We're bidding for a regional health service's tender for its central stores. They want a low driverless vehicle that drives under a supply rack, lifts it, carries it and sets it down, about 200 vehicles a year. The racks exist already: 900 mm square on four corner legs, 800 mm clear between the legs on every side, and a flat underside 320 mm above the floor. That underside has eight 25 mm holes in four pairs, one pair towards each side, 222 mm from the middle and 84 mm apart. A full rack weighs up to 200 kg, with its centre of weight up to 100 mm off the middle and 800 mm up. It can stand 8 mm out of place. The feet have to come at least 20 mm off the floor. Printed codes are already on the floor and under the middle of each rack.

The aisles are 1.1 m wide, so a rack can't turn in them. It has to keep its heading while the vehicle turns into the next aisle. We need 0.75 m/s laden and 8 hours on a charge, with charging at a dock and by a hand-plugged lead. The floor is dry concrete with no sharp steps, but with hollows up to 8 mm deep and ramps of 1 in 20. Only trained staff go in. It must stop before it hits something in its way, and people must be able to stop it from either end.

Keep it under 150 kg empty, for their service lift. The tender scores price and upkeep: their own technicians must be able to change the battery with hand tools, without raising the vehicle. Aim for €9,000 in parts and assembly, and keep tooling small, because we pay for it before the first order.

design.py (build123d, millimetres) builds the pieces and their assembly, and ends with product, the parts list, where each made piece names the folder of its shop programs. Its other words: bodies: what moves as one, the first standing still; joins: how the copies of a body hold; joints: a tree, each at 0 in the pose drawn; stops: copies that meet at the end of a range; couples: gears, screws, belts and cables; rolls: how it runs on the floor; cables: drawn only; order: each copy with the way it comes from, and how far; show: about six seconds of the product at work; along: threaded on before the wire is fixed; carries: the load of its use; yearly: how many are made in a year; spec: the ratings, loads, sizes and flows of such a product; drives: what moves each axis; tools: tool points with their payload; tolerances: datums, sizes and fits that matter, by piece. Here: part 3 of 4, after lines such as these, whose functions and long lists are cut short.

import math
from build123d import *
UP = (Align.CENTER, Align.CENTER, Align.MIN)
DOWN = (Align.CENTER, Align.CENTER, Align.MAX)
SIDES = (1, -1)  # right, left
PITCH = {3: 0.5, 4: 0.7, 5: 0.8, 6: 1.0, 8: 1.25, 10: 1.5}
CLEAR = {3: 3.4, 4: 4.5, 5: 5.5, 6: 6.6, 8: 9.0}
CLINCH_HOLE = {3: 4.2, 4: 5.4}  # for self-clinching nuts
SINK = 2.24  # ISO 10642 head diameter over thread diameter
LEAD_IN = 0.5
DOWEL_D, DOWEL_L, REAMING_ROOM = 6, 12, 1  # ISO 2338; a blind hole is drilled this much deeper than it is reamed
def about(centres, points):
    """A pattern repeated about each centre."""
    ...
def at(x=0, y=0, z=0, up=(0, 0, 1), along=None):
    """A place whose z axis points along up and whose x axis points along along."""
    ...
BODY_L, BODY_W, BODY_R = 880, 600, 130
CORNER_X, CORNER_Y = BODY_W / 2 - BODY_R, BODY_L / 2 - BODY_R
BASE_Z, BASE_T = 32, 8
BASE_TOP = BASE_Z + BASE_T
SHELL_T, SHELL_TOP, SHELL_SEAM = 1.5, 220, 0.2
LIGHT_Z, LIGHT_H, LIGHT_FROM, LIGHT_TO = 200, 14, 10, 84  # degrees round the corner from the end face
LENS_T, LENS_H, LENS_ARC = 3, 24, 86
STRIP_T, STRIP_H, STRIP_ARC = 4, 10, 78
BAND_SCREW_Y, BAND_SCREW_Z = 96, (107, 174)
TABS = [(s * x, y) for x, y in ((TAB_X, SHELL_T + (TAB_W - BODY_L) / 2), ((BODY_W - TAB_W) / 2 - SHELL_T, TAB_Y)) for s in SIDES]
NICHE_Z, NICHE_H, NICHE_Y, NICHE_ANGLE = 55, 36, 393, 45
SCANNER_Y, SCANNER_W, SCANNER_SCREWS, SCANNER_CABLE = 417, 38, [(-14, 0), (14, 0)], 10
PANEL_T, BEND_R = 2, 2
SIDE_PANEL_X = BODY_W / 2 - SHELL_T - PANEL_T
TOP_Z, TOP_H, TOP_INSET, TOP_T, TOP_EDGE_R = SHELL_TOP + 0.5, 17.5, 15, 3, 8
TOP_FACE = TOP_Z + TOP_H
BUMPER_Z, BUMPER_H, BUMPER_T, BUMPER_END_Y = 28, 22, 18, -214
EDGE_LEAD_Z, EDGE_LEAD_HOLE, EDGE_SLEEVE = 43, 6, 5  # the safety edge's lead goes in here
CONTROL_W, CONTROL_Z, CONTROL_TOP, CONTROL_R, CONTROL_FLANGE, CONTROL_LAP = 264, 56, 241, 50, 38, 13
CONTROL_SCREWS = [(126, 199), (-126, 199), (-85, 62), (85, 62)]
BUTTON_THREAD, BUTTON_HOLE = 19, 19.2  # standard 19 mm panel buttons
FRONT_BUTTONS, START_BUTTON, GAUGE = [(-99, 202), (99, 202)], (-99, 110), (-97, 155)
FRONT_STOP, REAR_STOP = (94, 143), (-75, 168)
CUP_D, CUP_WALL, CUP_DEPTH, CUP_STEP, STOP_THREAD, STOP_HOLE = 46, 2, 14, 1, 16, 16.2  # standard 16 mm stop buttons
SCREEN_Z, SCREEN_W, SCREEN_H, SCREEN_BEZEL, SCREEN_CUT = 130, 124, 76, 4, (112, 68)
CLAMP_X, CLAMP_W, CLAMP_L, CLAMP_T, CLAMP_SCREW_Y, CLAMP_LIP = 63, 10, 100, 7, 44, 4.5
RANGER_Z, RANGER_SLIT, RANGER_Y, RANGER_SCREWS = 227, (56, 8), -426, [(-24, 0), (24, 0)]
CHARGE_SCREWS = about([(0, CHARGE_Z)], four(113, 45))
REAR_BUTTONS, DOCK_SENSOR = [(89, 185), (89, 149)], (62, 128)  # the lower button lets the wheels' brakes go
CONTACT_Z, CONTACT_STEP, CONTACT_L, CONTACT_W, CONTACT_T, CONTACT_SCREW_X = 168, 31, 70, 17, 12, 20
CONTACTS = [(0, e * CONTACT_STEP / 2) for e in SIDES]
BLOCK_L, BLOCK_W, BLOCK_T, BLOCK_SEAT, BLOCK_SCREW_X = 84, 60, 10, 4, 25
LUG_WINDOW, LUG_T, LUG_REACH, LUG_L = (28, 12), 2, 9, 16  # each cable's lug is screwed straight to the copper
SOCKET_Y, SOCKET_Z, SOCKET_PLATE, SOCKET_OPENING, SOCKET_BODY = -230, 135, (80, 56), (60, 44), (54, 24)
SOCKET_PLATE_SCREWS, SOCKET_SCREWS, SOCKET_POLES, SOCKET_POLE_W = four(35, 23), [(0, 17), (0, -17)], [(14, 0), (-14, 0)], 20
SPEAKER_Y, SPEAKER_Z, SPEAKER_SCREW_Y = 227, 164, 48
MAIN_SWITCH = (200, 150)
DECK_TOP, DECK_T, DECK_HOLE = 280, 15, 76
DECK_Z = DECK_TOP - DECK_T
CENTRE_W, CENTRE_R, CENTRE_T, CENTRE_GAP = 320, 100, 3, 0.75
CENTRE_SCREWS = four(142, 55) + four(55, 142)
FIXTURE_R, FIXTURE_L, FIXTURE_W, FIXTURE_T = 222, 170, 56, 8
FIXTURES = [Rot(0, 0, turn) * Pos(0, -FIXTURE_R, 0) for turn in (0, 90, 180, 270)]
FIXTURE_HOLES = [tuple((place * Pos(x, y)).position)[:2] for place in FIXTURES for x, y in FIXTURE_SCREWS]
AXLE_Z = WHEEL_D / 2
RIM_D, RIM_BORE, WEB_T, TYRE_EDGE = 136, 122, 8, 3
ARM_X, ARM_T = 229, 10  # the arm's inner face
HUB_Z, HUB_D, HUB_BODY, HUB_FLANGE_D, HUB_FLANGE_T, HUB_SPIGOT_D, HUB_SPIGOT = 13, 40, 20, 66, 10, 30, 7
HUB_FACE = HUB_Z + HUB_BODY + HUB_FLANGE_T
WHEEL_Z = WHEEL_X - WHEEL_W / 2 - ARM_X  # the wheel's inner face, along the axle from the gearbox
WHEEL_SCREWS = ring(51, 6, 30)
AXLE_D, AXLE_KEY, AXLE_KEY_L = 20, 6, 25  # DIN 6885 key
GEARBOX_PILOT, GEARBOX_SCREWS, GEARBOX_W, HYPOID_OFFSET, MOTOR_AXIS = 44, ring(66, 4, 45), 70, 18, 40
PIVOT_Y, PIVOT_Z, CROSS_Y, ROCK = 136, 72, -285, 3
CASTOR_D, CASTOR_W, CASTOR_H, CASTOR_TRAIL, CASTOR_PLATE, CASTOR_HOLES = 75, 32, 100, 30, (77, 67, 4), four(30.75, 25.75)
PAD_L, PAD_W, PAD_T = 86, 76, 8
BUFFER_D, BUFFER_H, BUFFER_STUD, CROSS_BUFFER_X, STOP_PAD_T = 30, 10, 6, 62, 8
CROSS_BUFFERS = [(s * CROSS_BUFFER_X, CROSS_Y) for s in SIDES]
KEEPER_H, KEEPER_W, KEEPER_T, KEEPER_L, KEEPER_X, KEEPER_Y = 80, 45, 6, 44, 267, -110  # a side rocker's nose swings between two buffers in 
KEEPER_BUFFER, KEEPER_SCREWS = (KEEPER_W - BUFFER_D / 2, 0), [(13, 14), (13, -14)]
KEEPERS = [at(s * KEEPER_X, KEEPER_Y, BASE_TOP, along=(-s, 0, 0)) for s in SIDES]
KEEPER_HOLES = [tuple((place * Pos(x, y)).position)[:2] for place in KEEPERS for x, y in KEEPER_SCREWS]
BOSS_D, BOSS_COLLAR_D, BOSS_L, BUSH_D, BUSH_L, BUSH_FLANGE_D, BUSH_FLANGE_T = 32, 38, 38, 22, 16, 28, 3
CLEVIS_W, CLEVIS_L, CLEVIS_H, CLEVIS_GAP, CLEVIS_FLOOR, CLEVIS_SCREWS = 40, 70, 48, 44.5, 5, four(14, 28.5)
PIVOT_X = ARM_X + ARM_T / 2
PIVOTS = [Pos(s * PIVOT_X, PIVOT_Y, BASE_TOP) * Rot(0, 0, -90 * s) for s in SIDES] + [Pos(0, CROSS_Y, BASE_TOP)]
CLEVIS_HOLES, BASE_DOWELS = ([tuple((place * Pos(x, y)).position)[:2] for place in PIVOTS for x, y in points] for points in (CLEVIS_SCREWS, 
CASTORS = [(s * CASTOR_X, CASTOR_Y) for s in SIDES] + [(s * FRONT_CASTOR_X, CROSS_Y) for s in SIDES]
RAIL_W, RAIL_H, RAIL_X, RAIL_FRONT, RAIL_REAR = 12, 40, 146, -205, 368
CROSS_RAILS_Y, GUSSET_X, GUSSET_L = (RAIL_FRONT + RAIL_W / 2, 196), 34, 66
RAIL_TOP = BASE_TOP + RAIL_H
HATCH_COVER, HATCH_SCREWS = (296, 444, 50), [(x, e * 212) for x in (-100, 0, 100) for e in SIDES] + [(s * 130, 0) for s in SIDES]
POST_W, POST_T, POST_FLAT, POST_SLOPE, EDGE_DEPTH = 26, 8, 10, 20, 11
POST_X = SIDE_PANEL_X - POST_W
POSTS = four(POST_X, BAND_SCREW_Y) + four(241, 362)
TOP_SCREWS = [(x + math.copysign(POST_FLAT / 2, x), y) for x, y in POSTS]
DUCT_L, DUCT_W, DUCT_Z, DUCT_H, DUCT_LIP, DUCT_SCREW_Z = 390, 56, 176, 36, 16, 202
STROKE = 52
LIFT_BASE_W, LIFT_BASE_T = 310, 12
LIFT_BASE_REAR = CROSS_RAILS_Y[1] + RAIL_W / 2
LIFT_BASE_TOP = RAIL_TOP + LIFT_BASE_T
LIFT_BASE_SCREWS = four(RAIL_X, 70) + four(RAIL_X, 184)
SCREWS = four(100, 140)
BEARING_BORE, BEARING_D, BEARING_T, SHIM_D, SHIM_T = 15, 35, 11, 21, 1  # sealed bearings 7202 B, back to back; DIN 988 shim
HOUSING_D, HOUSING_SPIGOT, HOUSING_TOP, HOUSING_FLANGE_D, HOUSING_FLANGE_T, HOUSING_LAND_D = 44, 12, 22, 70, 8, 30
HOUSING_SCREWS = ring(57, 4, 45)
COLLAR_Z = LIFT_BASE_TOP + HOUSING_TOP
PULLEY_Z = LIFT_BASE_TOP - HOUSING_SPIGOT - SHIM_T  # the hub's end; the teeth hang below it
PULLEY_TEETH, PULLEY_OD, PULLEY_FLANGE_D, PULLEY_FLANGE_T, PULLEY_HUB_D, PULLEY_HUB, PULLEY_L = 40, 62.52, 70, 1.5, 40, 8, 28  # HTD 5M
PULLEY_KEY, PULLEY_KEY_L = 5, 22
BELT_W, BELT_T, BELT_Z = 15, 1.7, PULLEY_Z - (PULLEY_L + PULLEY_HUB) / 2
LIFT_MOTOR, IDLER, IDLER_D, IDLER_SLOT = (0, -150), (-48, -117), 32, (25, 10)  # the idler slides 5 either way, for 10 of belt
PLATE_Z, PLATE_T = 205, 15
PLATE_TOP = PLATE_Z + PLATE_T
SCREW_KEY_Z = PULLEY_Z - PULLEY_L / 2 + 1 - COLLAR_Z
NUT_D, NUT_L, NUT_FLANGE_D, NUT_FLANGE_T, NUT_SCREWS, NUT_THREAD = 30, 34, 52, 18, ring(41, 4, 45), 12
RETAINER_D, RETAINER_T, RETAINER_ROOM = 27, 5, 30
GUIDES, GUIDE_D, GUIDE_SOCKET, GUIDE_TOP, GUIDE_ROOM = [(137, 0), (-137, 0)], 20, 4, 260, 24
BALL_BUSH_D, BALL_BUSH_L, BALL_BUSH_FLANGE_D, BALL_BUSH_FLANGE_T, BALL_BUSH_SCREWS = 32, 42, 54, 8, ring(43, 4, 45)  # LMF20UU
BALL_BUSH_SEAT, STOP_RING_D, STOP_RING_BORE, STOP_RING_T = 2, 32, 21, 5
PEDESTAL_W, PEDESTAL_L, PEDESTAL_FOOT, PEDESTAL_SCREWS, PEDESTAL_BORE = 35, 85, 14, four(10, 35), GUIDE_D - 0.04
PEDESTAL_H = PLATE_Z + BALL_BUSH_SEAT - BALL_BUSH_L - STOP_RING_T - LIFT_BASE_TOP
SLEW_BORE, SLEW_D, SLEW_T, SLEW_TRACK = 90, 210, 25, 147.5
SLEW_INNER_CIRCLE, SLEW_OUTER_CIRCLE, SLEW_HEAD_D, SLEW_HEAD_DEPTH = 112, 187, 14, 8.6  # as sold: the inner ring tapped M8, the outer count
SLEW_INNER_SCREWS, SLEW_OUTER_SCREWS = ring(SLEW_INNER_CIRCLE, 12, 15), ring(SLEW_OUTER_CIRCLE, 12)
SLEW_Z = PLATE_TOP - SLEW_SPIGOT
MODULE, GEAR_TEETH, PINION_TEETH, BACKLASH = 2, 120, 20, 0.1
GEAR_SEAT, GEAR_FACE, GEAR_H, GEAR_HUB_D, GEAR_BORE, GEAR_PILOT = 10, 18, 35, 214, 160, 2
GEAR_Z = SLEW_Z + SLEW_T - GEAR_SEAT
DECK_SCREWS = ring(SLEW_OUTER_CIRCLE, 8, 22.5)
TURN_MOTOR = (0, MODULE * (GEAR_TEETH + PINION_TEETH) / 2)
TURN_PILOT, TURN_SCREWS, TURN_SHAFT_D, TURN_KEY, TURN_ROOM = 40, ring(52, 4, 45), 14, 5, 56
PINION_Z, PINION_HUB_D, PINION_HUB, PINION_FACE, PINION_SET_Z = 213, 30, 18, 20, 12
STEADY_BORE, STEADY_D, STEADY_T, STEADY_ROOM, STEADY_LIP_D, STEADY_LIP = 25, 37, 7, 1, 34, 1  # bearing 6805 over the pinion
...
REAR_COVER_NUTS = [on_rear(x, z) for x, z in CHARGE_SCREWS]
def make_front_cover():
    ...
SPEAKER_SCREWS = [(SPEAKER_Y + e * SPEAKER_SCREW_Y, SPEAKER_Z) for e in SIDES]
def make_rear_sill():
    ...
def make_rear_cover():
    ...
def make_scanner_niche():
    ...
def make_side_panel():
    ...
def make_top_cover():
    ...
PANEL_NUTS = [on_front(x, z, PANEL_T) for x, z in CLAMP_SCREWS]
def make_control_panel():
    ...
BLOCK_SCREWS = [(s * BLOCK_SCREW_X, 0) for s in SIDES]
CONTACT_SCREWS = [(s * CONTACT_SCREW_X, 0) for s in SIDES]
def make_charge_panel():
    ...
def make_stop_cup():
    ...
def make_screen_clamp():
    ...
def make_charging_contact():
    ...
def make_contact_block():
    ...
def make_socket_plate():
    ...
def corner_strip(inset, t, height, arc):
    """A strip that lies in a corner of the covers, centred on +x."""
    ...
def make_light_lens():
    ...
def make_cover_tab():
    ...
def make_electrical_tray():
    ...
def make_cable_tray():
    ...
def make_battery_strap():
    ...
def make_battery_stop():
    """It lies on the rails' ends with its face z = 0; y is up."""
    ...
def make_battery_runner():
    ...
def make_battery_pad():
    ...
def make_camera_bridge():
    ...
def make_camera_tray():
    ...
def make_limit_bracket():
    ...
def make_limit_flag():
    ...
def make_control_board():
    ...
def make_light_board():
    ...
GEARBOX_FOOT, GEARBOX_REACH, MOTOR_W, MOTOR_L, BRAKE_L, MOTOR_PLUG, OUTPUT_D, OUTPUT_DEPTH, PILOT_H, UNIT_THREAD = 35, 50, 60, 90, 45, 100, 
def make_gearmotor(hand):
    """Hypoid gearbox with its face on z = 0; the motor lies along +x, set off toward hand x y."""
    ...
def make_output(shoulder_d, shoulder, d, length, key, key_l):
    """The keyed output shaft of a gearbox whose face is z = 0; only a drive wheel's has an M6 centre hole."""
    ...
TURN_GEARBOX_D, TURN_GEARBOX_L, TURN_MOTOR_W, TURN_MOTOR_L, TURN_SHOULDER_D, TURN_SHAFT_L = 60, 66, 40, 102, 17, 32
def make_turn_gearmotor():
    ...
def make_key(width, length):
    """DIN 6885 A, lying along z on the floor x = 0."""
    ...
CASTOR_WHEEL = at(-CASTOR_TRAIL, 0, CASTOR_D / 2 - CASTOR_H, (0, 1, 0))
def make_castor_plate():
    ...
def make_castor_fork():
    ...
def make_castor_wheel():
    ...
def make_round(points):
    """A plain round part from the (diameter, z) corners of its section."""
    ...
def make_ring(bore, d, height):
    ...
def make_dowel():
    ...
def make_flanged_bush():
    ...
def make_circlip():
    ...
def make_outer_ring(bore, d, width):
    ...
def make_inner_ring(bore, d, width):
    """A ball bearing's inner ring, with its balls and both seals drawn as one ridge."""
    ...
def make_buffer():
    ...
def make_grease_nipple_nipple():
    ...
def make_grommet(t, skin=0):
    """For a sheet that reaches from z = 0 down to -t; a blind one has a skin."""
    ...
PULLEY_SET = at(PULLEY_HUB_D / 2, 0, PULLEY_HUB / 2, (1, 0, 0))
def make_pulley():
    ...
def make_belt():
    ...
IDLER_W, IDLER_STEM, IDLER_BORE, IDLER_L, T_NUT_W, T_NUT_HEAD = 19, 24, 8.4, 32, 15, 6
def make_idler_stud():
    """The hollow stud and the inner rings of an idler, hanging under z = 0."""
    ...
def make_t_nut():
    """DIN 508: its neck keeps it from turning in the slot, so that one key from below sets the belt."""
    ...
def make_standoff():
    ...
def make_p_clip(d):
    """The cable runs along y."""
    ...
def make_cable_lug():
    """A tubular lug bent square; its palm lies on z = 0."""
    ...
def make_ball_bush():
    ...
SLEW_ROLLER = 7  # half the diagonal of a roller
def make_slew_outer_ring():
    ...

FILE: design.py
def make_slew_inner_ring():
    middle = SLEW_T / 2
    with BuildPart() as inner:
        revolve(lathe_section([(SLEW_BORE, 0), (SLEW_TRACK, 0), (SLEW_TRACK, middle - SLEW_ROLLER), (SLEW_TRACK + 2 * SLEW_ROLLER, middle), (SLEW_TRACK, middle + SLEW_ROLLER), (SLEW_TRACK, SLEW_T), (SLEW_BORE, SLEW_T)]), Axis.Z)
        holes(SLEW_INNER_SCREWS, 8)
    return inner.part


def make_unit(size, fins=0):
    """A cased unit with a mounting ear and a recess for keyed plugs at each end."""
    w, l, h = size
    with BuildPart() as unit:
        Box(w, l, h, align=UP)
        fillet(unit.edges().filter_by(Axis.Z), 2)
        Box(min(w - 4, 24), l + 4 * UNIT_EAR, UNIT_EAR_T, align=UP)
        holes([(0, e * (l / 2 + UNIT_EAR)) for e in SIDES], CLEAR[5])
        with Locations(*[(0, e * l / 2, 2 * UNIT_EAR_T) for e in SIDES]):
            Box(w - 6, 2 * UNIT_SOCKET, h - 8, align=UP, mode=Mode.SUBTRACT)
        if fins:
            with Locations((0, 0, h)):
                with GridLocations((w - 4) / fins, 0, fins, 1):
                    Box(3, l - 20, 8, align=DOWN, mode=Mode.SUBTRACT)
    return unit.part


def make_antenna():
    with BuildPart() as antenna:
        Box(*ANTENNA_SIZE, align=DOWN)
        fillet(antenna.edges().filter_by(Axis.Z), 2)
    return antenna.part


def make_contactor():
    with BuildPart() as contactor:
        Cylinder(20, 54, align=UP)
        Box(16, 2 * (POWER_SCREW_Y + UNIT_EAR), UNIT_EAR_T, align=UP)
        holes([(0, e * POWER_SCREW_Y) for e in SIDES], CLEAR[5])
        with Locations((0, 9, 54), (0, -9, 54)):  # terminal studs under their boots
            Cylinder(6, 10, align=UP)
    return contactor.part


HANDLE_Z, HANDLE_W, HANDLE_REACH, HANDLE_BAR = 50, 110, 36, 8


def make_battery():
    with BuildPart() as battery:
        Box(BATTERY_W, BATTERY_L, BATTERY_H, align=UP)
        fillet(battery.edges().filter_by(Axis.Z), 6)
        with Locations(*[(x, 54, BATTERY_H) for x in (-95, 0, 95)]):  # keyed plugs: load, signals, charge
            Box(36, 22, 14, align=UP)
        with BuildSketch(Plane(at(0, BATTERY_L / 2, HANDLE_Z))):
            RectangleRounded(HANDLE_W, 2 * HANDLE_REACH, 2 * HANDLE_BAR)
            RectangleRounded(HANDLE_W - 2 * HANDLE_BAR, 2 * (HANDLE_REACH - HANDLE_BAR), HANDLE_BAR, mode=Mode.SUBTRACT)
        extrude(amount=HANDLE_BAR)
    return battery.part


LENS_FRONT = at(z=CAMERA_H + CAMERA_LENS)


def make_camera():
    with BuildPart() as camera:
        Box(CAMERA_W, CAMERA_W, CAMERA_H, align=UP)
        fillet(camera.edges().filter_by(Axis.Z), 4)
        Cylinder(BARREL_D / 2, CAMERA_H + CAMERA_LENS, align=UP)
        blind([LENS_FRONT], FILTER_D, FILTER_DEPTH + 1)
        blind(level(CAMERA_SCREWS, 0, (0, 0, -1)), 3, 8)
    return camera.part


def make_ring_light():
    """It hangs round the lens, whose front is z = 0."""
    foot = RING_LIGHT_LIP - RING_LIGHT_H
    return make_round([(FILTER_D - 2, RING_LIGHT_LIP), (RING_LIGHT_D, RING_LIGHT_LIP), (RING_LIGHT_D, foot), (BARREL_D + 1, foot), (BARREL_D + 1, 0), (FILTER_D, 0), (FILTER_D, -FILTER_DEPTH), (FILTER_D - 2, -FILTER_DEPTH)])


def make_scanner():
    with BuildPart() as scanner:
        Box(SCANNER_W, SCANNER_W, 11, align=DOWN)
        fillet(scanner.edges().filter_by(Axis.Z), 3)
        Cylinder(SCANNER_W / 2 - 1, NICHE_H - 4, align=DOWN)
        fillet(scanner.edges().group_by(Axis.Z)[0], 3)
        blind(level(SCANNER_SCREWS, 0), 3, 8)
    return scanner.part


RANGER_SIZE = (58, 20, 20)


def make_ranger():
    with BuildPart() as ranger:
        Box(*RANGER_SIZE, align=DOWN)
        with BuildSketch(Plane(at(0, 0, RANGER_Z - CONTROL_TOP + PANEL_T, (0, -1, 0)))):  # its window stands in the panel's slit, which so takes nothing off its view
            SlotOverall(*[size - 1 for size in RANGER_SLIT])
        extrude(amount=BODY_L / 2 + PANEL_T + RANGER_Y)
        blind(level(RANGER_SCREWS, 0), 3, 8)
    return ranger.part


def make_screen():
    with BuildPart() as screen:
        Box(SCREEN_W, SCREEN_H, SCREEN_BEZEL, align=UP)
        with Locations((0, 0, SCREEN_BEZEL)):
            Box(96, 56, 1, align=DOWN, mode=Mode.SUBTRACT)
        Box(SCREEN_CUT[0] - 1, SCREEN_CUT[1] - 1, 30, align=DOWN)
    return screen.part


BUTTON_NECK, BUTTON_DEPTH = 14, 30
BUTTON_BODY = [(BUTTON_THREAD, 0), (BUTTON_THREAD, -BUTTON_NECK), (16, -BUTTON_NECK), (16, -BUTTON_DEPTH), (0, -BUTTON_DEPTH)]


def make_button():
    return make_round([(0, 3), (14, 3), (14, 1.5), (16, 1.5), (16, 2.5), (20, 2.5), (23, 1), (23, 0), *BUTTON_BODY])


def make_gauge():
    with BuildPart() as gauge:
        Box(40, 22, 3, align=UP)
        with Locations((0, 0, 3)):
            Box(34, 16, 0.5, align=DOWN, mode=Mode.SUBTRACT)
        revolve(lathe_section([(0, 0), *BUTTON_BODY]), Axis.Z)
    return gauge.part


def make_stop_button():
    with BuildPart() as button:
        revolve(lathe_section([(0, 24), (30, 24), (30, 14), (16, 11), (16, 7), (21, 7), (21, 0), (STOP_THREAD, 0), (STOP_THREAD, -12), (14, -12), (14, -30), (0, -30)]), Axis.Z)
        fillet(button.edges().group_by(Axis.Z)[-1], 5)
    return button.part


def make_proximity_switch():
    return make_round([(0, 0), (SENSOR_THREAD, 0), (SENSOR_THREAD, 6 - SENSOR_L), (8, 6 - SENSOR_L), (8, -SENSOR_L), (0, -SENSOR_L)])


def make_docking_sensor():
    return make_round([(0, 0.5), (10, 0.5), (10, 1.5), (15, 1.5), (15, 0), (SENSOR_THREAD, 0), (SENSOR_THREAD, -30), (0, -30)])


SPEAKER_SIZE, SOCKET_DEPTH = (76, 40, 20), 22


def make_speaker():
    with BuildPart() as speaker:
        Box(*SPEAKER_SIZE, align=DOWN)
        Box(2 * SPEAKER_SCREW_Y + 10, 12, 8, align=DOWN)
        blind([at()], 34, 2)
        holes([(e * SPEAKER_SCREW_Y, 0) for e in SIDES], 3)
    return speaker.part


def make_charge_socket():
    with BuildPart() as socket:
        Box(*SOCKET_BODY, SOCKET_DEPTH, align=DOWN)
        Box(12, SOCKET_OPENING[1] - 2, 8, align=DOWN)
        with Locations(*SOCKET_POLES):
            Box(SOCKET_POLE_W, SOCKET_POLE_W, PANEL_T + 2, align=UP)
        blind(level(SOCKET_POLES, PANEL_T + 2), 7, 16)
        holes(SOCKET_SCREWS, 3)
    return socket.part


def make_safety_edge():
    with BuildPart() as edge:
        with BuildSketch(Plane.XY.offset(BUMPER_Z)):
            add(band(-1, -BUMPER_T, BUMPER_T, -BUMPER_END_Y))
        extrude(amount=BUMPER_H)
        rims = edge.edges().filter_by(Plane.XY).filter_by(lambda e: e.length > 2 * BUMPER_T)
        fillet([e for e in rims if abs((e @ 0.5).X) > BODY_W / 2 + 1 or (e @ 0.5).Y < -BODY_L / 2 - 1 or e.geom_type == GeomType.CIRCLE and e.radius > BODY_R + 1], 7)
        with Locations(on_front(0, EDGE_LEAD_Z)):  # moulded sleeve that takes the lead through the cover
            Cylinder(EDGE_LEAD_HOLE / 2 - 0.2, EDGE_SLEEVE, align=DOWN)
    return edge.part


# ================================================================ fasteners
CAP_HEAD = {4: (7, 3), 5: (8.5, 4), 6: (10, 5), 8: (13, 6)}  # head diameter, key
CLINCH_BODY = {3: (6.3, 1.5), 4: (7.9, 2)}  # diameter, height
BUTTON_HEAD = {3: (5.7, 2), 4: (7.6, 2.5), 5: (9.5, 3), 6: (10.5, 4)}
SUNK_KEY = {3: 2, 4: 2.5, 6: 4, 8: 5}


def socket_screw(head, d, length, key, depth):
    with BuildPart() as screw:
        revolve(lathe_section([(0, head[0][1]), *head, (d, 0.6 * PITCH[d] - length), (d - 1.2 * PITCH[d], -length), (0, -length)]), Axis.Z)
        with BuildSketch(Plane.XY.offset(head[0][1])):
            RegularPolygon(key / 2, 6, major_radius=False)
        extrude(amount=-depth, mode=Mode.SUBTRACT)
    return screw.part


def make_cap_screw(d, length):
    head, key = CAP_HEAD[d]
    return socket_screw([(0.9 * head, d), (head, 0.9 * d), (head, 0), (d, 0)], d, length, key, 0.55 * d)


def make_button_screw(d, length):
    head, key = BUTTON_HEAD[d]
    return socket_screw([(1.25 * key, 0.55 * d), (0.9 * head, 0.22 * d), (head, 0.08 * d), (head, 0), (d, 0)], d, length, key, 0.33 * d)


def make_sunk_screw(d, length):
    return socket_screw([(SINK * d, 0), (d, (1 - SINK) * d / 2)], d, length, SUNK_KEY[d], 0.44 * d)


def make_set_screw(d, length):
    return socket_screw([(d, 0)], d, length, d / 2, d / 2)


def make_nut(d, flats, height, collar=0):
    with BuildPart() as nut:
        with BuildSketch():
            RegularPolygon(flats / 2, 6, major_radius=False)
        extrude(amount=height)
        if collar:  # holds the nylon insert
            Cylinder(0.45 * flats, height + collar, align=UP)
        Hole(d / 2)
    return nut.part


def make_clinch_nut(d):
    body, height = CLINCH_BODY[d]
    return make_round([(d, -0.9), (CLINCH_HOLE[d], -0.9), (CLINCH_HOLE[d], 0), (body, 0), (body, height), (d, height)])


# ================================================================ where things stand; right comes before left
FLIP = Rot(180, 0, 0)
AXLES = [at(s * ARM_X, 0, AXLE_Z, (s, 0, 0), (0, -1, 0)) for s in SIDES]
PINS = [place * at(0, 0, PIVOT_Z - BASE_TOP, (0, 1, 0)) for place in PIVOTS]
SWIVELS = [at(x, y, CASTOR_H, along=(0, -1, 0)) for x, y in CASTORS]
GUSSETS = [Pos(s * GUSSET_X, RAIL_FRONT - GUSSET_L / 2, BASE_TOP) for s in SIDES]
GUSSETS += [Pos(s * (RAIL_X + (RAIL_W + GUSSET_L) / 2), PIVOT_Y - GUSSET_X, BASE_TOP) * Rot(0, 0, 90) for s in SIDES]
BUFFERS = [keeper * at(*KEEPER_BUFFER, z, (0, 0, way)) for keeper in KEEPERS for z, way in ((KEEPER_T, 1), (KEEPER_H - KEEPER_T, -1))] + level(CROSS_BUFFERS, BASE_TOP)
STOP_PADS = [Pos(0, CROSS_Y, PIVOT_Z) * Rot(0, -s * ROCK, 0) * Pos(s * CROSS_BUFFER_X, 0, BASE_TOP + BUFFER_H - PIVOT_Z) for s in SIDES]
POST_PLACES = [at(x, y + math.copysign(POST_T / 2, x), BASE_TOP, (0, -math.copysign(1, x), 0), (math.copysign(1, x), 0, 0)) for x, y in POSTS]
LIFT_AXLE = at(*LIFT_MOTOR, LIFT_BASE_TOP, (0, 0, -1), (0, -1, 0))
LIFT_SHOULDER, LIFT_SHAFT_L, AXLE_L = LIFT_BASE_TOP - PULLEY_Z, PULLEY_L - 2, HUB_L - 1
SPINDLES = [at(x, y, along=(x, 0, 0)) for x, y in SCREWS]  # keys and grease nipples point outward
PULLEYS = [*[spindle * Pos(0, 0, PULLEY_Z) * FLIP for spindle in SPINDLES], LIFT_AXLE * Pos(0, 0, LIFT_SHOULDER)]
BEARINGS = level(SCREWS, COLLAR_Z - BEARING_T) + level(SCREWS, PULLEY_Z + SHIM_T + BEARING_T, (0, 0, -1))
BATTERY_STOP = at(0, RAIL_REAR, BATTERY_STOP_Z, (0, 1, 0), (-1, 0, 0))
WINDOW = at(z=DECK_Z + GEAR_PILOT, up=(0, 0, -1))
TURN_AXLE = Pos(*TURN_MOTOR, PLATE_Z) * Rot(0, 0, 90 + 180 / PINION_TEETH)
TURN_SHOULDER = PINION_Z - PLATE_Z
LIMITS = [at(LIMIT_X, LIMIT_Y + LIMIT_GAP, z, (0, 1, 0)) for z in LIMITS_Z]
CLIPS = [at(x, y, LIFT_BASE_TOP + STANDOFF_H, along=way) for d, (x, y), way in ANCHORS]
LIGHT_MIDDLE = math.radians((LIGHT_FROM + LIGHT_TO) / 2)
LIGHTS = [at(s * CORNER_X, e * CORNER_Y, LIGHT_Z, along=(s * math.sin(LIGHT_MIDDLE), e * math.cos(LIGHT_MIDDLE), 0)) for e in (-1, 1) for s in SIDES]
BUTTONS = [on_front(x, z, PANEL_T) for x, z in FRONT_BUTTONS] + [on_rear(x, z, PANEL_T) for x, z in REAR_BUTTONS]
OTHER_BUTTONS = [on_front(*START_BUTTON, PANEL_T), on_front(*GAUGE, PANEL_T), on_side(-1, *MAIN_SWITCH, 0)]
CUPS = [on_front(*FRONT_STOP, PANEL_T), on_rear(*REAR_STOP, PANEL_T)]
BLOCK, SOCKET, DOCKING = on_rear(0, CONTACT_Z), on_side(1, SOCKET_Y, SOCKET_Z), on_rear(*DOCK_SENSOR, PANEL_T)
LUGS = [BLOCK * Pos(x, y, -BLOCK_SEAT) * FLIP * Rot(0, 0, turn) for (x, y), turn in zip(CONTACTS, (180, 0))]  # minus, plus
BAND_SCREWS = [on_side(s, e * BAND_SCREW_Y, z) for s in SIDES for e in SIDES for z in BAND_SCREW_Z]
DUCT_SCREWS = [at(s * (POST_X - SHELL_T), e * BAND_SCREW_Y, DUCT_SCREW_Z, (-s, 0, 0)) for s in SIDES for e in SIDES]

BOARD_Z, LIGHT_BOARD_Z, CAMERA_Z = TRAY_TOP + SPACER_H, LIFT_BASE_TOP + SPACER_H + BOARD_T, LIFT_BASE_TOP + BRIDGE_H - PANEL_T
BOARD_POINTS = about([(0, UNIT_Y)], BOARD_SCREWS)
WASHER_T = {4: 1.6, 10: 4}


def moved(places, points=((0, 0),), z=0):
    """A pattern of points carried to each of these places."""
    return [place * Pos(x, y, z) for place in places for x, y in points]


def copies(places, piece):
    return [place * piece for place in places]


if __name__ == "__main__":
    m3x6, m3x8, m4x8, m4x12 = (make_button_screw(d, length) for d, length in ((3, 6), (3, 8), (4, 8), (4, 12)))
    m5x25, m6x16, m6x20, m8x25 = (make_cap_screw(d, length) for d, length in ((5, 25), (6, 16), (6, 20), (8, 25)))
    clinch_m3, fuse_holder, dowel = make_clinch_nut(3), make_unit(FUSE_SIZE), make_dowel()
    button, spacer, pulley_key = make_button(), make_ring(BOARD_HOLE, 6, SPACER_H), make_key(PULLEY_KEY, PULLEY_KEY_L)
    right_gearmotor, sensor_nut, retainer, sunk_m6 = make_gearmotor(-1), make_nut(SENSOR_THREAD, 15, 2.5), make_nut_retainer(), make_sunk_screw(6, 16)
    assembly = Compound(children=[
        Location((0, 0, BASE_Z)) * make_base_plate(),  # Base plate-1
        *copies([Pos(s * RAIL_X, 0, BASE_TOP) for s in SIDES], make_long_rail()),  # Long rail
        *copies([Pos(0, y, BASE_TOP) * Rot(0, 0, 90) for y in CROSS_RAILS_Y], make_cross_rail()),  # Cross rail
        *copies(GUSSETS, make_gusset()),  # Gusset
        *copies(POST_PLACES, make_cover_post()),  # Cover post
        Location() * make_rear_rail(),  # Rear rail-1
        *copies(KEEPERS, make_rocker_keeper()),  # Rocker keeper
        *copies(level(KEEPER_HOLES, BASE_Z, (0, 0, -1)), make_button_screw(6, 16)),  # Keeper screw, thread lock
        *copies(BUFFERS, make_buffer()),  # Rocker buffer
        Location((0, 0, BASE_Z - PANEL_T)) * make_inspection_cover(),  # Inspection cover-1
        Location((0, 0, BASE_Z)) * make_camera_shroud(),  # Camera shroud-1
        *copies(level(HATCH_SCREWS, BASE_Z - PANEL_T, (0, 0, -1)), m4x8),  # Inspection cover screw, nylon patch

        *copies([at(s * PIVOT_X - ARM_T / 2, up=(1, 0, 0)) for s in SIDES], make_side_arm()),  # Side rocker arm
        at(0, CROSS_Y + ARM_T / 2, up=(0, -1, 0)) * make_cross_arm(),  # Cross rocker arm-1
        *copies(STOP_PADS, make_stop_pad()),  # Stop pad
        *copies(PINS, make_rocker_boss()),  # Rocker boss
        *copies([pin * turn * Pos(0, 0, BOSS_L / 2) for pin in PINS for turn in (Location(), FLIP)], make_flanged_bush()),  # Rocker bush
        *copies(PIVOTS, make_clevis()),  # Clevis
        *copies(moved(PINS, z=-CLEVIS_L / 2), make_pivot_pin()),  # Pivot pin
        *copies(moved(PINS, z=PIN_GROOVE_Z + 0.05 - CLEVIS_L / 2), make_circlip()),  # Pivot circlip
        *copies(level(CLEVIS_HOLES, BASE_TOP + CLEVIS_H), make_cap_screw(6, 55)),  # Clevis screw
        *copies(level(BASE_DOWELS, BASE_TOP + CLEVIS_FLOOR - DOWEL_L), dowel),  # Clevis dowel
        *copies(SWIVELS, make_castor_pad()),  # Castor pad
        *copies(SWIVELS, make_castor_plate()),  # Castor plate
        *copies(SWIVELS, make_castor_fork()),  # Castor fork
        *copies([swivel * CASTOR_WHEEL for swivel in SWIVELS], make_castor_wheel()),  # Castor wheel
        *copies(moved(SWIVELS, CASTOR_HOLES, PAD_T), m8x25),  # Castor screw
        *copies([place * FLIP for place in moved(SWIVELS, CASTOR_HOLES, -CASTOR_PLATE[2])], make_nut(8, 13, 6.8, 2.4)),  # Castor nut

        AXLES[0] * right_gearmotor,  # Right drive gearmotor-1
        AXLES[1] * make_gearmotor(1),  # Left drive gearmotor-1
        *copies(AXLES, make_output(OUTPUT_D, HUB_Z, AXLE_D, AXLE_L, AXLE_KEY, AXLE_KEY_L)),  # Drive shaft
        *copies(moved(AXLES, GEARBOX_SCREWS, ARM_T), m6x20),  # Drive gearmotor screw
        *copies(moved(AXLES, [(key_floor(AXLE_D, AXLE_KEY), 0)], HUB_Z + AXLE_L / 2), make_key(AXLE_KEY, AXLE_KEY_L)),  # Wheel key
        *copies(moved(AXLES, z=HUB_Z), make_wheel_hub()),  # Wheel hub
        *copies(moved(AXLES, z=HUB_Z + HUB_L), retainer),  # Hub retainer
        *copies(moved(AXLES, z=HUB_Z + HUB_L + RETAINER_T), sunk_m6),  # Hub screw, thread lock
        *copies(moved(AXLES, z=WHEEL_Z), make_wheel()),  # Drive wheel
        *copies(moved(AXLES, z=WHEEL_Z), make_tyre()),  # Tyre
        *copies(moved(AXLES, WHEEL_SCREWS, HUB_FACE + WEB_T), m6x16),  # Wheel screw, thread lock

        Location((0, 0, RAIL_TOP)) * make_lift_base(),  # Lift base-1
        *copies(level(LIFT_BASE_SCREWS, LIFT_BASE_TOP), m6x20),  # Lift base screw
        *copies(level(SCREWS, LIFT_BASE_TOP), make_bearing_housing()),  # Bearing housing
        *copies(level(about(SCREWS, HOUSING_SCREWS), LIFT_BASE_TOP + HOUSING_FLANGE_T), m6x20),  # Housing screw
        *copies(BEARINGS, make_outer_ring(BEARING_BORE, BEARING_D, BEARING_T)),  # Angular bearing outer ring
        *copies(BEARINGS, make_inner_ring(BEARING_BORE, BEARING_D, BEARING_T)),  # Angular bearing inner ring
        *copies(level(SCREWS, PULLEY_Z), make_ring(BEARING_BORE, SHIM_D, SHIM_T)),  # Bearing shim
        *copies(moved(SPINDLES, z=COLLAR_Z), make_lead_screw()),  # Lead screw
        *copies([*moved(SPINDLES, [(key_floor(BEARING_BORE, PULLEY_KEY), 0)], COLLAR_Z + SCREW_KEY_Z), PULLEYS[4] * Pos(key_floor(BEARING_BORE, PULLEY_KEY), 0, LIFT_SHAFT_L / 2)], pulley_key),  # Pulley key
        *copies(PULLEYS, make_pulley()),  # Pulley
        *copies(moved(PULLEYS[:4], z=PULLEY_L), make_ring(10.5, 25, WASHER_T[10])),  # Pulley washer
        *copies(moved(PULLEYS[:4], z=PULLEY_L + WASHER_T[10]), make_nut(10, 16, 8.4, 3)),  # Bearing lock nut
        LIFT_AXLE * right_gearmotor,  # Lift gearmotor-1
        LIFT_AXLE * make_output(OUTPUT_D, LIFT_SHOULDER, BEARING_BORE, LIFT_SHAFT_L, PULLEY_KEY, PULLEY_KEY_L),  # Lift motor shaft-1
        *copies(moved([LIFT_AXLE], GEARBOX_SCREWS, LIFT_BASE_T), m6x20),  # Lift gearmotor screw
        PULLEYS[4] * PULLEY_SET * Pos(0, 0, -LEAD_IN) * make_set_screw(5, 10),  # Pulley set screw, thread lock-1
        Location((*IDLER, RAIL_TOP)) * make_idler_stud(),  # Idler stud-1
        Location((*IDLER, BELT_Z - IDLER_W / 2)) * make_ring(15.1, IDLER_D, IDLER_W),  # Idler roller-1
        Location((*IDLER, LIFT_BASE_TOP)) * make_t_nut(),  # Idler nut-1
        at(*IDLER, RAIL_TOP - IDLER_L, (0, 0, -1)) * make_cap_screw(8, 50),  # Idler screw, nylon patch-1
        Location((0, 0, BELT_Z)) * make_belt(),  # Lift belt-1
        *copies(level(GUIDES, LIFT_BASE_TOP - GUIDE_SOCKET), make_guide_post()),  # Guide post
        *copies(level(GUIDES, LIFT_BASE_TOP), make_guide_pedestal()),  # Guide pedestal
        *copies(level(about(GUIDES, PEDESTAL_SCREWS), LIFT_BASE_TOP + PEDESTAL_FOOT), make_cap_screw(6, 25)),  # Pedestal screw, thread lock
        *copies(level(GUIDES, LIFT_BASE_TOP + PEDESTAL_H), make_stop_ring()),  # Stop buffer
        *copies(moved(SPINDLES, z=PLATE_Z), make_lift_nut()),  # Lift nut
        *copies([nut * NIPPLE for nut in moved(SPINDLES, z=PLATE_Z)], make_grease_nipple_nipple()),  # Grease nipple
        *copies(level(SCREWS, PLATE_Z + STROKE), retainer),  # Nut retainer
        *copies(level(SCREWS, PLATE_Z + STROKE + RETAINER_T), sunk_m6),  # Retainer screw, thread lock
        Location((0, 0, PLATE_Z)) * make_lift_plate(),  # Lift plate-1
        *copies(level(about(SCREWS, NUT_SCREWS), PLATE_TOP), m5x25),  # Lift nut screw
        *copies(level(GUIDES, PLATE_Z + BALL_BUSH_SEAT), make_ball_bush()),  # Linear ball bush
        *copies(level(about(GUIDES, BALL_BUSH_SCREWS), PLATE_Z + BALL_BUSH_SEAT - BALL_BUSH_FLANGE_T, (0, 0, -1)), make_cap_screw(5, 20)),  # Ball bush screw
        *copies([Location(), Rot(0, 0, 180)], make_skirt_half()),  # Skirt half
        *copies(SKIRT_PLACES, m4x8),  # Skirt screw, thread lock
        *copies(GREASE_HOLES, make_grommet(SHELL_T, 0.8)),  # Skirt grommet

        Location((0, 0, SLEW_Z)) * make_slew_inner_ring(),  # Slewing bearing inner ring-1
        Location((0, 0, SLEW_Z)) * make_slew_outer_ring(),  # Slewing bearing outer ring-1
        *copies(level(SLEW_INNER_SCREWS, PLATE_Z, (0, 0, -1)), m8x25),  # Slewing bearing screw
        Location((0, 0, GEAR_Z)) * make_ring_gear(),  # Ring gear-1
        *copies(level(SLEW_OUTER_SCREWS, SLEW_Z + SLEW_HEAD_DEPTH, (0, 0, -1)), make_cap_screw(8, 30)),  # Ring gear screw
        Location((*TURN_MOTOR, PLATE_Z)) * make_turn_gearmotor(),  # Turn gearmotor-1
        TURN_AXLE * make_output(TURN_SHOULDER_D, TURN_SHOULDER, TURN_SHAFT_D, TURN_SHAFT_L, TURN_KEY, PULLEY_KEY_L),  # Turn motor shaft-1
        *copies(level(about([TURN_MOTOR], TURN_SCREWS), PLATE_TOP), m5x25),  # Turn gearmotor screw
        TURN_AXLE * Pos(key_floor(TURN_SHAFT_D, TURN_KEY), 0, TURN_SHOULDER + TURN_SHAFT_L / 2) * pulley_key,  # Pinion key-1
        TURN_AXLE * Pos(0, 0, TURN_SHOULDER) * make_pinion(),  # Pinion-1
        TURN_AXLE * Pos(0, 0, TURN_SHOULDER) * PINION_SET * make_set_screw(5, 6),  # Pinion set screw, thread lock-1
        Location((*TURN_MOTOR, STEADY_Z)) * make_outer_ring(STEADY_BORE, STEADY_D, STEADY_T),  # Pinion bearing outer ring-1
        Location((*TURN_MOTOR, STEADY_Z)) * make_inner_ring(STEADY_BORE, STEADY_D, STEADY_T),  # Pinion bearing inner ring-1
        Location((*TURN_MOTOR, PLATE_TOP)) * make_pinion_yoke(),  # Pinion yoke-1
        *copies(level(LIFT_PLATE_DOWELS, PLATE_TOP - DOWEL_L / 2), dowel),  # Yoke dowel
        *copies(level(LIFT_PLATE_CLEAR[6], PLATE_Z, (0, 0, -1)), make_cap_screw(6, 30)),  # Yoke screw
        Location((0, 0, DECK_Z)) * make_deck(),  # Deck-1
        *copies(level(DECK_SCREWS, DECK_TOP - CENTRE_T), make_sunk_screw(8, 25)),  # Deck screw
        at(*ZERO_SENSOR, DECK_Z, (0, 0, -1)) * make_button_screw(6, 10),  # Zero target screw-1
        WINDOW * make_deck_window(),  # Deck window-1
        *copies(moved([WINDOW], WINDOW_SCREWS, WINDOW_T), m3x8),  # Window screw, nylon patch
        Location((0, 0, DECK_TOP - CENTRE_T)) * make_centre_plate(),  # Centre plate-1
        *copies(level(CENTRE_SCREWS, DECK_TOP), make_sunk_screw(3, 10)),  # Centre plate screw
        *copies(moved(FIXTURES, z=DECK_TOP), make_fixture_plate()),  # Fixture plate
        *copies(moved(FIXTURES, CONES, DECK_TOP + FIXTURE_T), make_locating_cone()),  # Locating cone
        *copies(level(FIXTURE_HOLES, DECK_TOP + FIXTURE_T), m6x16),  # Fixture screw

        Location((LIMIT_X, LIMIT_Y, LIFT_BASE_TOP)) * make_limit_bracket(),  # Limit bracket-1
        *copies(level(LIMIT_SCREWS, LIFT_BASE_TOP + LIMIT_T), m4x12),  # Limit bracket screw, thread lock
        Location((FLAG_X, FLAG_Y, PLATE_Z)) * make_limit_flag(),  # Limit flag-1
        *copies([*LIMITS, Pos(*ZERO_SENSOR, ZERO_SENSOR_TOP)], make_proximity_switch()),  # Proximity switch
        *copies([*moved(LIMITS, z=-LIMIT_GAP), Pos(*ZERO_SENSOR, PLATE_TOP)], sensor_nut),  # Sensor nut
        *copies([place * FLIP for place in [*moved(LIMITS, z=-LIMIT_GAP - LIMIT_T), Pos(*ZERO_SENSOR, PLATE_Z), DOCKING * Pos(0, 0, -PANEL_T)]], sensor_nut),  # Sensor lock nut
        *copies(level(LIGHT_BOARD_SCREWS, LIFT_BASE_TOP) + level(BOARD_POINTS, TRAY_TOP), spacer),  # Board spacer
        at(z=LIGHT_BOARD_Z, up=(0, 0, -1)) * make_light_board(),  # Light board-1
        *copies(level(LIGHT_BOARD_SCREWS, LIGHT_BOARD_Z) + level(BOARD_POINTS, BOARD_Z + BOARD_T), make_button_screw(3, 16)),  # Board screw
        Location((0, 0, LIFT_BASE_TOP)) * make_camera_bridge(),  # Camera bridge-1
        *copies(level(BRIDGE_SCREWS, LIFT_BASE_TOP + PANEL_T), m4x12),  # Camera bridge screw, thread lock
        Location((0, 0, PLATE_Z - PANEL_T)) * make_camera_tray(),  # Camera tray-1
        *copies(level(CAMERA_TRAY_SCREWS + FLAG_SCREWS, PLATE_Z - PANEL_T, (0, 0, -1)), m4x12),  # Lift plate bracket screw, thread lock
        *copies([at(z=CAMERA_Z, up=(0, 0, -1)), at(z=PLATE_Z)], make_camera()),  # Code camera
        Location((0, 0, LENS_Z)) * make_ring_light(),  # Ring light-1
        *copies(level(CAMERA_SCREWS, CAMERA_Z + PANEL_T) + level(CAMERA_SCREWS, PLATE_Z - PANEL_T, (0, 0, -1)), m3x8),  # Camera screw, thread lock
        Location((*IMU_AT, LIFT_BASE_TOP)) * make_unit(IMU_SIZE),  # Inertial unit-1
        *copies(level(IMU_SCREWS, LIFT_BASE_TOP + UNIT_EAR_T), m4x12),  # Inertial unit screw, thread lock
        *copies(level(STANDOFFS, LIFT_BASE_TOP), make_standoff()),  # Cable standoff
        CLIPS[0] * make_p_clip(7),  # Motor cable clip-1
        *copies(CLIPS[1:], make_p_clip(4)),  # Signal cable clip
        *copies(level(STANDOFFS, LIFT_BASE_TOP + STANDOFF_H + CLIP_T), make_button_screw(5, 10)),  # Cable clip screw, thread lock
        Location((*RFID_AT, BASE_TOP), 90) * make_unit(RFID_SIZE),  # RFID reader-1
        *copies(level(CONTACTORS, BASE_TOP), make_contactor()),  # Contactor
        Location((*FUSES[0], BASE_TOP)) * fuse_holder,  # Main fuse-1
        Location((*FUSES[1], BASE_TOP)) * fuse_holder,  # Charge fuse-1
        Location((*DIODES_AT, BASE_TOP), 90) * make_unit(DIODES_SIZE),  # Charge diodes-1
        *copies(level(POWER_SCREWS + RFID_SCREWS, BASE_TOP + UNIT_EAR_T), m4x8),  # Base unit screw, nylon patch
        *copies(level(RUNNERS, BASE_TOP), make_battery_runner()),  # Battery runner
        *copies(level(about(RUNNERS, RUNNER_SCREWS), BATTERY_Z), make_sunk_screw(4, 20)),  # Runner screw, nylon patch
        Location((0, BATTERY_Y, BATTERY_Z)) * make_battery(),  # Battery-1
        *copies([at(0, LIFT_BASE_REAR, BATTERY_STOP_Z, (0, 1, 0)), BATTERY_STOP * FLIP], make_battery_pad()),  # Battery pad
        Location((0, BATTERY_Y, RAIL_TOP)) * make_battery_strap(),  # Battery strap-1
        *copies(level(STRAP_SCREWS, RAIL_TOP + PANEL_T), m6x16),  # Battery strap screw, thread lock
        BATTERY_STOP * make_battery_stop(),  # Battery stop-1
        *copies(moved([BATTERY_STOP], BATTERY_STOP_SCREWS, PANEL_T), m6x16),  # Battery stop screw, nylon patch
        Location((0, TRAY_Y, BASE_TOP)) * make_electrical_tray(),  # Electrical tray-1
        *copies(level([(x, DROP_Y) for x in DROPS_X], TRAY_TOP), make_grommet(PANEL_T)),  # Tray grommet
        *copies(level(UNIT_SCREWS, TRAY_TOP - PANEL_T, (0, 0, -1)), make_clinch_nut(4)),  # Unit clinch nut
        *copies(level(BOARD_POINTS, TRAY_TOP - PANEL_T, (0, 0, -1)), clinch_m3),  # Board clinch nut
        *copies(level(TRAY_SCREWS, BASE_TOP + PANEL_T), m4x8),  # Tray screw, thread lock
        *copies(level([(x, UNIT_Y) for x in DRIVES_X], TRAY_TOP), make_unit(DRIVE_SIZE, 4)),  # Servo drive
        Location((COMPUTER_X, UNIT_Y, TRAY_TOP)) * make_unit(COMPUTER_SIZE, 10),  # Navigation computer-1
        Location((CONVERTER_X, UNIT_Y, TRAY_TOP)) * make_unit(CONVERTER_SIZE, 6),  # Converter-1
        Location((RELAY_X, UNIT_Y, TRAY_TOP)) * make_unit(RELAY_SIZE),  # Safety relay-1
        Location((*BUS_AT, TRAY_TOP), 90) * make_unit(BUS_SIZE),  # Bus terminal block-1
        *copies(level(UNIT_SCREWS, TRAY_TOP + UNIT_EAR_T), m4x8),  # Tray unit screw, thread lock
        Location((0, UNIT_Y, BOARD_Z)) * make_control_board(),  # Control board-1
        *copies([at(s * POST_X, 0, DUCT_Z, along=(s, 0, 0)) for s in SIDES], make_cable_tray()),  # Cable tray
        *copies(DUCT_SCREWS, m4x8),  # Cable tray screw, thread lock

        *copies([at(s * (SIDE_PANEL_X + PANEL_T / 2) - PANEL_T / 2, up=(1, 0, 0)) for s in SIDES], make_side_panel()),  # Side panel
        Location() * make_front_cover(),  # Front cover-1
        Location() * make_rear_cover(),  # Rear cover-1
        Location() * make_rear_sill(),  # Rear sill-1
        *copies([place * FLIP for place in moved(FRONT_COVER_NUTS + REAR_COVER_NUTS, z=-SHELL_T)], clinch_m3),  # Cover clinch nut
        *copies(BAND_SCREWS, m4x12),  # Side screw, thread lock
        *copies(REAR_SCREWS, m4x8),  # Rear screw, thread lock
        *copies(level(TABS, BASE_TOP), make_cover_tab()),  # Cover tab
        *copies(level(TABS, BASE_Z, (0, 0, -1)), make_button_screw(5, 12)),  # Front cover screw, nylon patch
        Location() * make_safety_edge(),  # Safety edge-1
        *copies(LIGHTS, make_light_lens()),  # Light lens
        *copies(LIGHTS, corner_strip(SHELL_T + LENS_T, STRIP_T, STRIP_H, STRIP_ARC)),  # LED strip
        Location() * make_scanner_niche(),  # Scanner niche-1
        Location((0, SCANNER_Y, NICHE_Z + NICHE_H)) * make_scanner(),  # Laser scanner-1
        *copies(level(about([(0, SCANNER_Y)], SCANNER_SCREWS), NICHE_Z + NICHE_H + SHELL_T), m3x8),  # Scanner screw
        on_side(1, SPEAKER_Y, SPEAKER_Z, -SHELL_T) * make_speaker(),  # Speaker-1
        *copies([on_side(1, y, z) for y, z in SPEAKER_SCREWS], m3x8),  # Speaker screw
        SOCKET * make_socket_plate(),  # Socket plate-1
        SOCKET * make_charge_socket(),  # Charge socket-1
        *copies(moved([SOCKET], SOCKET_SCREWS + SOCKET_PLATE_SCREWS, PANEL_T), m3x6),  # Socket screw
        Location((0, 0, TOP_Z)) * make_top_cover(),  # Top cover-1
        Location((*ANTENNA_AT, TOP_FACE - TOP_T)) * make_antenna(),  # Wi-Fi antenna-1
        *copies(level(TOP_SCREWS, TOP_FACE), make_ring(4.3, 12, WASHER_T[4])),  # Top cover washer
        *copies(level(TOP_SCREWS, TOP_FACE + WASHER_T[4]), m4x12),  # Top cover screw, nylon patch

        Location() * make_control_panel(),  # Control panel-1
        at(0, BODY_L / 2 + PANEL_T, up=(0, -1, 0)) * make_charge_panel(),  # Charge panel-1
        *copies([on_front(x, z, PANEL_T) for x, z in CONTROL_SCREWS] + [on_rear(x, z, PANEL_T) for x, z in CHARGE_SCREWS], m3x6),  # Panel screw
        *copies(CUPS, make_stop_cup()),  # Stop cup
        *copies(moved(CUPS, z=-CUP_DEPTH), make_stop_button()),  # Emergency stop button
        *copies([place * FLIP for place in moved(CUPS, z=-CUP_DEPTH - CUP_WALL)], make_nut(STOP_THREAD, 19, 2.5)),  # Emergency stop nut
        *copies(BUTTONS, button),  # Push button
        OTHER_BUTTONS[0] * button,  # Start button-1
        OTHER_BUTTONS[1] * make_gauge(),  # Charge gauge-1
        OTHER_BUTTONS[2] * button,  # Main switch-1
        *copies([place * FLIP for place in moved(BUTTONS + OTHER_BUTTONS[:2], z=-PANEL_T) + moved(OTHER_BUTTONS[2:], z=-SHELL_T)], make_nut(BUTTON_THREAD, 22, 2.5)),  # Button nut
        on_front(0, SCREEN_Z, PANEL_T) * make_screen(),  # Touch screen-1

        *copies([on_front(s * CLAMP_X, SCREEN_Z, PANEL_T) * Rot(0, 0, 90 - 90 * s) for s in SIDES], make_screen_clamp()),  # Screen clamp
        *copies([place * FLIP for place in moved(PANEL_NUTS, z=-PANEL_T)], clinch_m3),  # Screen clinch nut
        *copies(moved(PANEL_NUTS, z=CLAMP_T), make_button_screw(3, 12)),  # Screen clamp screw
        Location((0, RANGER_Y, CONTROL_TOP - PANEL_T)) * make_ranger(),  # Laser range sensor-1
        *copies(level(about([(0, RANGER_Y)], RANGER_SCREWS), CONTROL_TOP), m3x8),  # Range sensor screw
        DOCKING * make_docking_sensor(),  # Docking sensor-1
        BLOCK * make_contact_block(),  # Contact block-1
        *copies(moved([BLOCK], BLOCK_SCREWS, PANEL_T), m4x12),  # Contact block screw
        *copies(moved([BLOCK], CONTACTS, -BLOCK_SEAT), make_charging_contact()),  # Charging contact
        *copies([place * FLIP for place in moved([BLOCK], about(CONTACTS, CONTACT_SCREWS), -BLOCK_T)], m4x12),  # Contact fixing screw
        *copies(LUGS, make_cable_lug()),  # Cable lug
        *copies(moved(LUGS, z=LUG_T), m4x8),  # Contact terminal screw
    ])


# ================================================================ the product
def n(name, first=1, last=None):
    """The names of copies first to last."""
    return [f"{name}-{k}" for k in range(first, (last or first) + 1)]


def nth(name, k, count):
    """The k-th set of so many copies."""
    return n(name, (k - 1) * count + 1, k * count)


def put(names, way=(0, 0, 1), travel=60):
    return {"put": names, "from": [round(v, 4) for v in way], "travel": travel}


def put_along(name, places, travel=25):
    """One step for each copy, which comes in along its own axis."""
    return [put(n(name, k), tuple(Plane(place).z_dir), travel) for k, place in enumerate(places, 1)]


def made(folder, material, finish, **more):
    return {"folder": folder, "material": material, "finish": finish, **more}


def bought(name, finish, grams, material="aluminium", **more):
    return {"bought": name, "finish": finish, "material": material, "grams": grams, **more}


def thread(places, d, depth, pitch=None, male=False):
    """The threads that start at these places and run into the part."""
    return [{"male": male, "d": d, "pitch": pitch or PITCH[d], "from": list(place.position), "to": list((place * Pos(0, 0, -depth)).position)} for place in places]


ABOVE, BELOW, AHEAD, BEHIND, RIGHT, LEFT = (0, 0, 1), (0, 0, -1), (0, -1, 0), (0, 1, 0), (1, 0, 0), (-1, 0, 0)
MILD, SHEET, C45, ALU = "mild steel S235", "steel DC01", "steel C45", "aluminium 6061-T6"
WHITE, BLACK, GREY, DECK_BLACK = "#e6e4e4 paint", "#1b1d1f paint", "#33383a paint", "#2e2e30 paint"
DRIVE_UNIT = "brushless servo gearmotor 48 V 200 W with hypoid gearbox 30:1, 17 N m at 100 rpm, encoder, spring brake 0.64 N m"
LIFT_UNIT = "brushless servo gearmotor 48 V 200 W with hypoid gearbox 20:1, 11.5 N m at 150 rpm, encoder, spring brake 1.3 N m"
TURN_UNIT = "brushless servo gearmotor 48 V 100 W with planetary gearbox 70:1, 19 N m at 43 rpm, multi-turn absolute encoder, spring brake 0.32 N m"
CASTOR_UNIT = "heavy AGV swivel castor, wheel 75 x 32 polyurethane on aluminium, ball bearings, 4 mm fork, 100 high, plate 77 x 67, 180 kg"
BEARING_UNIT, STEADY_UNIT = "sealed angular contact ball bearing 7202-B-2RS, 15 x 35 x 11, greased for life", "sealed ball bearing 6805-2RS, 25 x 37 x 7"
SLEW_UNIT = "bolted crossed roller bearing 90 x 210 x 25, sealed, static 76.8 kN"
IDLER_UNIT = "belt idler 32 x 19 on two sealed ball bearings, hollow stud for an M8 screw"
GEARBOX_THREADS, BUTTON_THREADS = thread(level(GEARBOX_SCREWS, 0), 6, UNIT_THREAD), thread([at()], BUTTON_THREAD, BUTTON_NECK, 1, True)
STANDARD = {
    "ISO7380 M3x6": ["Socket screw", "Panel screw"],
    "ISO7380 M3x8": ["Camera screw, thread lock", "Scanner screw", "Speaker screw", "Range sensor screw", "Window screw, nylon patch"],
    "ISO7380 M3x12": ["Screen clamp screw"],
    "ISO7380 M3x16": ["Board screw"],
    "ISO7380 M4x8": ["Skirt screw, thread lock", "Base unit screw, nylon patch", "Tray screw, thread lock", "Tray unit screw, thread lock", "Cable tray screw, thread lock", "Rear screw, thread lock",
                     "Inspection cover screw, nylon patch", "Contact terminal screw"],
    "ISO7380 M4x12": ["Limit bracket screw, thread lock", "Camera bridge screw, thread lock", "Lift plate bracket screw, thread lock", "Inertial unit screw, thread lock", "Side screw, thread lock", "Top cover screw, nylon patch", "Contact block screw", "Contact fixing screw"],
    "ISO7380 M5x10": ["Cable clip screw, thread lock"],
    "ISO7380 M5x12": ["Front cover screw, nylon patch"],
    "ISO7380 M6x10": ["Zero target screw"],
    "ISO7380 M6x16": ["Keeper screw, thread lock"],
    "ISO4762 M5x20": ["Ball bush screw"],
    "ISO4762 M5x25": ["Lift nut screw", "Turn gearmotor screw"],
    "ISO4762 M6x16": ["Wheel screw, thread lock", "Fixture screw", "Battery strap screw, thread lock", "Battery stop screw, nylon patch"],
    "ISO4762 M6x20": ["Drive gearmotor screw", "Lift base screw", "Housing screw", "Lift gearmotor screw"],
    "ISO4762 M6x25": ["Pedestal screw, thread lock"],
    "ISO4762 M6x30": ["Yoke screw"],
    "ISO4762 M6x55": ["Clevis screw"],
    "ISO4762 M8x25": ["Castor screw", "Slewing bearing screw"],
    "ISO4762 M8x30": ["Ring gear screw"],
    "ISO4762 M8x50": ["Idler screw, nylon patch"],
    "ISO10642 M3x10": ["Centre plate screw"],
    "ISO10642 M4x20": ["Runner screw, nylon patch"],
    "ISO10642 M6x16": ["Retainer screw, thread lock", "Hub screw, thread lock"],
    "ISO10642 M8x25": ["Deck screw"],
    "ISO4026 M5x6": ["Pinion set screw, thread lock"],
    "ISO4026 M5x10": ["Pulley set screw, thread lock"],
    "ISO7040 M8": ["Castor nut"],
    "ISO7040 M10": ["Bearing lock nut"],
    "CLINCH M3": ["Cover clinch nut", "Screen clinch nut", "Board clinch nut"],
    "CLINCH M4": ["Unit clinch nut"],
    "ISO2338 6x12": ["Clevis dowel", "Yoke dowel"],
}
BRIGHT = ("Fixture screw", "Panel screw", "Screen clamp screw", "Socket screw", "Speaker screw", "Rear screw, thread lock", "Contact block screw", "Contact fixing screw", "Contact terminal screw")
PIECES = {
    "Base plate": made("base_plate", MILD, GREY),
    "Long rail": made("long_rail", MILD, GREY),
    "Cross rail": made("cross_rail", MILD, GREY),
    "Gusset": made("gusset", MILD, GREY),
    "Cover post": made("cover_post", MILD, GREY),
    "Rear rail": made("rear_rail", MILD, GREY),
    "Inspection cover": made("inspection_cover", SHEET, BLACK),
    "Camera shroud": made("camera_shroud", MILD, BLACK),
    "Side rocker arm": made("side_arm", MILD, BLACK),
    "Cross rocker arm": made("cross_arm", MILD, BLACK),
    "Rocker boss": made("rocker_boss", MILD, BLACK),
    "Castor pad": made("castor_pad", MILD, BLACK),
    "Stop pad": made("stop_pad", MILD, BLACK),
    "Rocker keeper": made("rocker_keeper", MILD, "zinc steel"),
    "Clevis": made("clevis", C45, "blackened steel"),
    "Pivot pin": made("pivot_pin", C45, "ground steel"),
    "Wheel hub": made("wheel_hub", C45, "blackened steel"),
    "Hub retainer": made("nut_retainer", C45, "blackened steel"),
    "Drive wheel": made("wheel", ALU, "aluminium"),
    "Tyre": made("tyre", "TPU", "#a5622d plastic"),  # 92 Shore A
    "Lift base": made("lift_base", ALU, "aluminium"),
    "Bearing housing": made("bearing_housing", C45, "blackened steel"),
    "Lead screw": made("lead_screw", C45, "steel"),
    "Lift nut": made("lift_nut", "phosphor bronze", "bronze"),
    "Nut retainer": made("nut_retainer", C45, "blackened steel"),
    "Guide post": made("guide_post", "hardened shaft steel", "chrome"),
    "Guide pedestal": made("guide_pedestal", ALU, "aluminium"),
    "Stop buffer": made("stop_ring", "rubber NBR", "black rubber"),
    "Lift plate": made("lift_plate", ALU, "aluminium"),
    "Skirt half": made("skirt_half", SHEET, BLACK),
    "Ring gear": made("ring_gear", C45, "blackened steel"),
    "Pinion": made("pinion", "alloy steel 42CrMo4", "blackened steel"),
    "Pinion yoke": made("pinion_yoke", ALU, "aluminium"),
    "Deck": made("deck", ALU, DECK_BLACK),
    "Deck window": made("deck_window", "acrylic", "clear"),
    "Centre plate": made("centre_plate", ALU, DECK_BLACK),
    "Fixture plate": made("fixture_plate", MILD, "blackened steel"),
    "Locating cone": made("locating_cone", C45, "zinc steel"),
    "Limit bracket": made("limit_bracket", MILD, "zinc steel"),
    "Limit flag": made("limit_flag", SHEET, "zinc steel"),
    "Camera bridge": made("camera_bridge", SHEET, "zinc steel"),
    "Camera tray": made("camera_tray", SHEET, "zinc steel"),
    "Battery strap": made("battery_strap", SHEET, "zinc steel"),
    "Battery stop": made("battery_stop", SHEET, "zinc steel"),
    "Battery runner": made("battery_runner", "acetal (POM)", "black plastic"),
    "Battery pad": made("battery_pad", "foam", "black rubber"),
    "Electrical tray": made("electrical_tray", SHEET, "zinc steel"),
    "Cable tray": made("cable_tray", SHEET, "zinc steel"),
    "Control board": made("control_board", "FR4", "green plastic"),
    "Light board": made("light_board", "FR4", "white plastic"),
    "Side panel": made("side_panel", SHEET, GREY),
    "Front cover": made("front_cover", SHEET, WHITE),
    "Rear cover": made("rear_cover", SHEET, WHITE),
    "Rear sill": made("rear_sill", SHEET, WHITE),
    "Scanner niche": made("scanner_niche", SHEET, WHITE),
    "Cover tab": made("cover_tab", MILD, WHITE),
    "Light lens": made("light_lens", "acrylic", "#cfd2d4 plastic"),
    "Top cover": made("top_cover", "ABS", "#1b1d1f plastic"),
    "Control panel": made("control_panel", SHEET, BLACK),
    "Charge panel": made("charge_panel", SHEET, BLACK),
    "Socket plate": made("socket_plate", SHEET, BLACK),
    "Stop cup": made("stop_cup", MILD, BLACK),
    "Screen clamp": made("screen_clamp", ALU, "aluminium"),
    "Contact block": made("contact_block", "acetal (POM)", "black plastic"),
    "Charging contact": made("charging_contact", "copper", "copper"),
    **{name: {"bought": size, **({"finish": "zinc steel"} if name in BRIGHT else {})} for size, names in STANDARD.items() for name in names},
    "Rocker bush": bought("flanged sintered bush 16 x 22 x 16, flange 28 x 3", "bronze", 25, "sintered bronze"),
    "Rocker buffer": bought("polyurethane stop buffer 30 x 10, 90 Shore A, on a steel disc with stud M6 x 6, 6 kN", "#c8a020 plastic", 20, "polyurethane", threads=thread([at()], 6, BUFFER_STUD, male=True)),
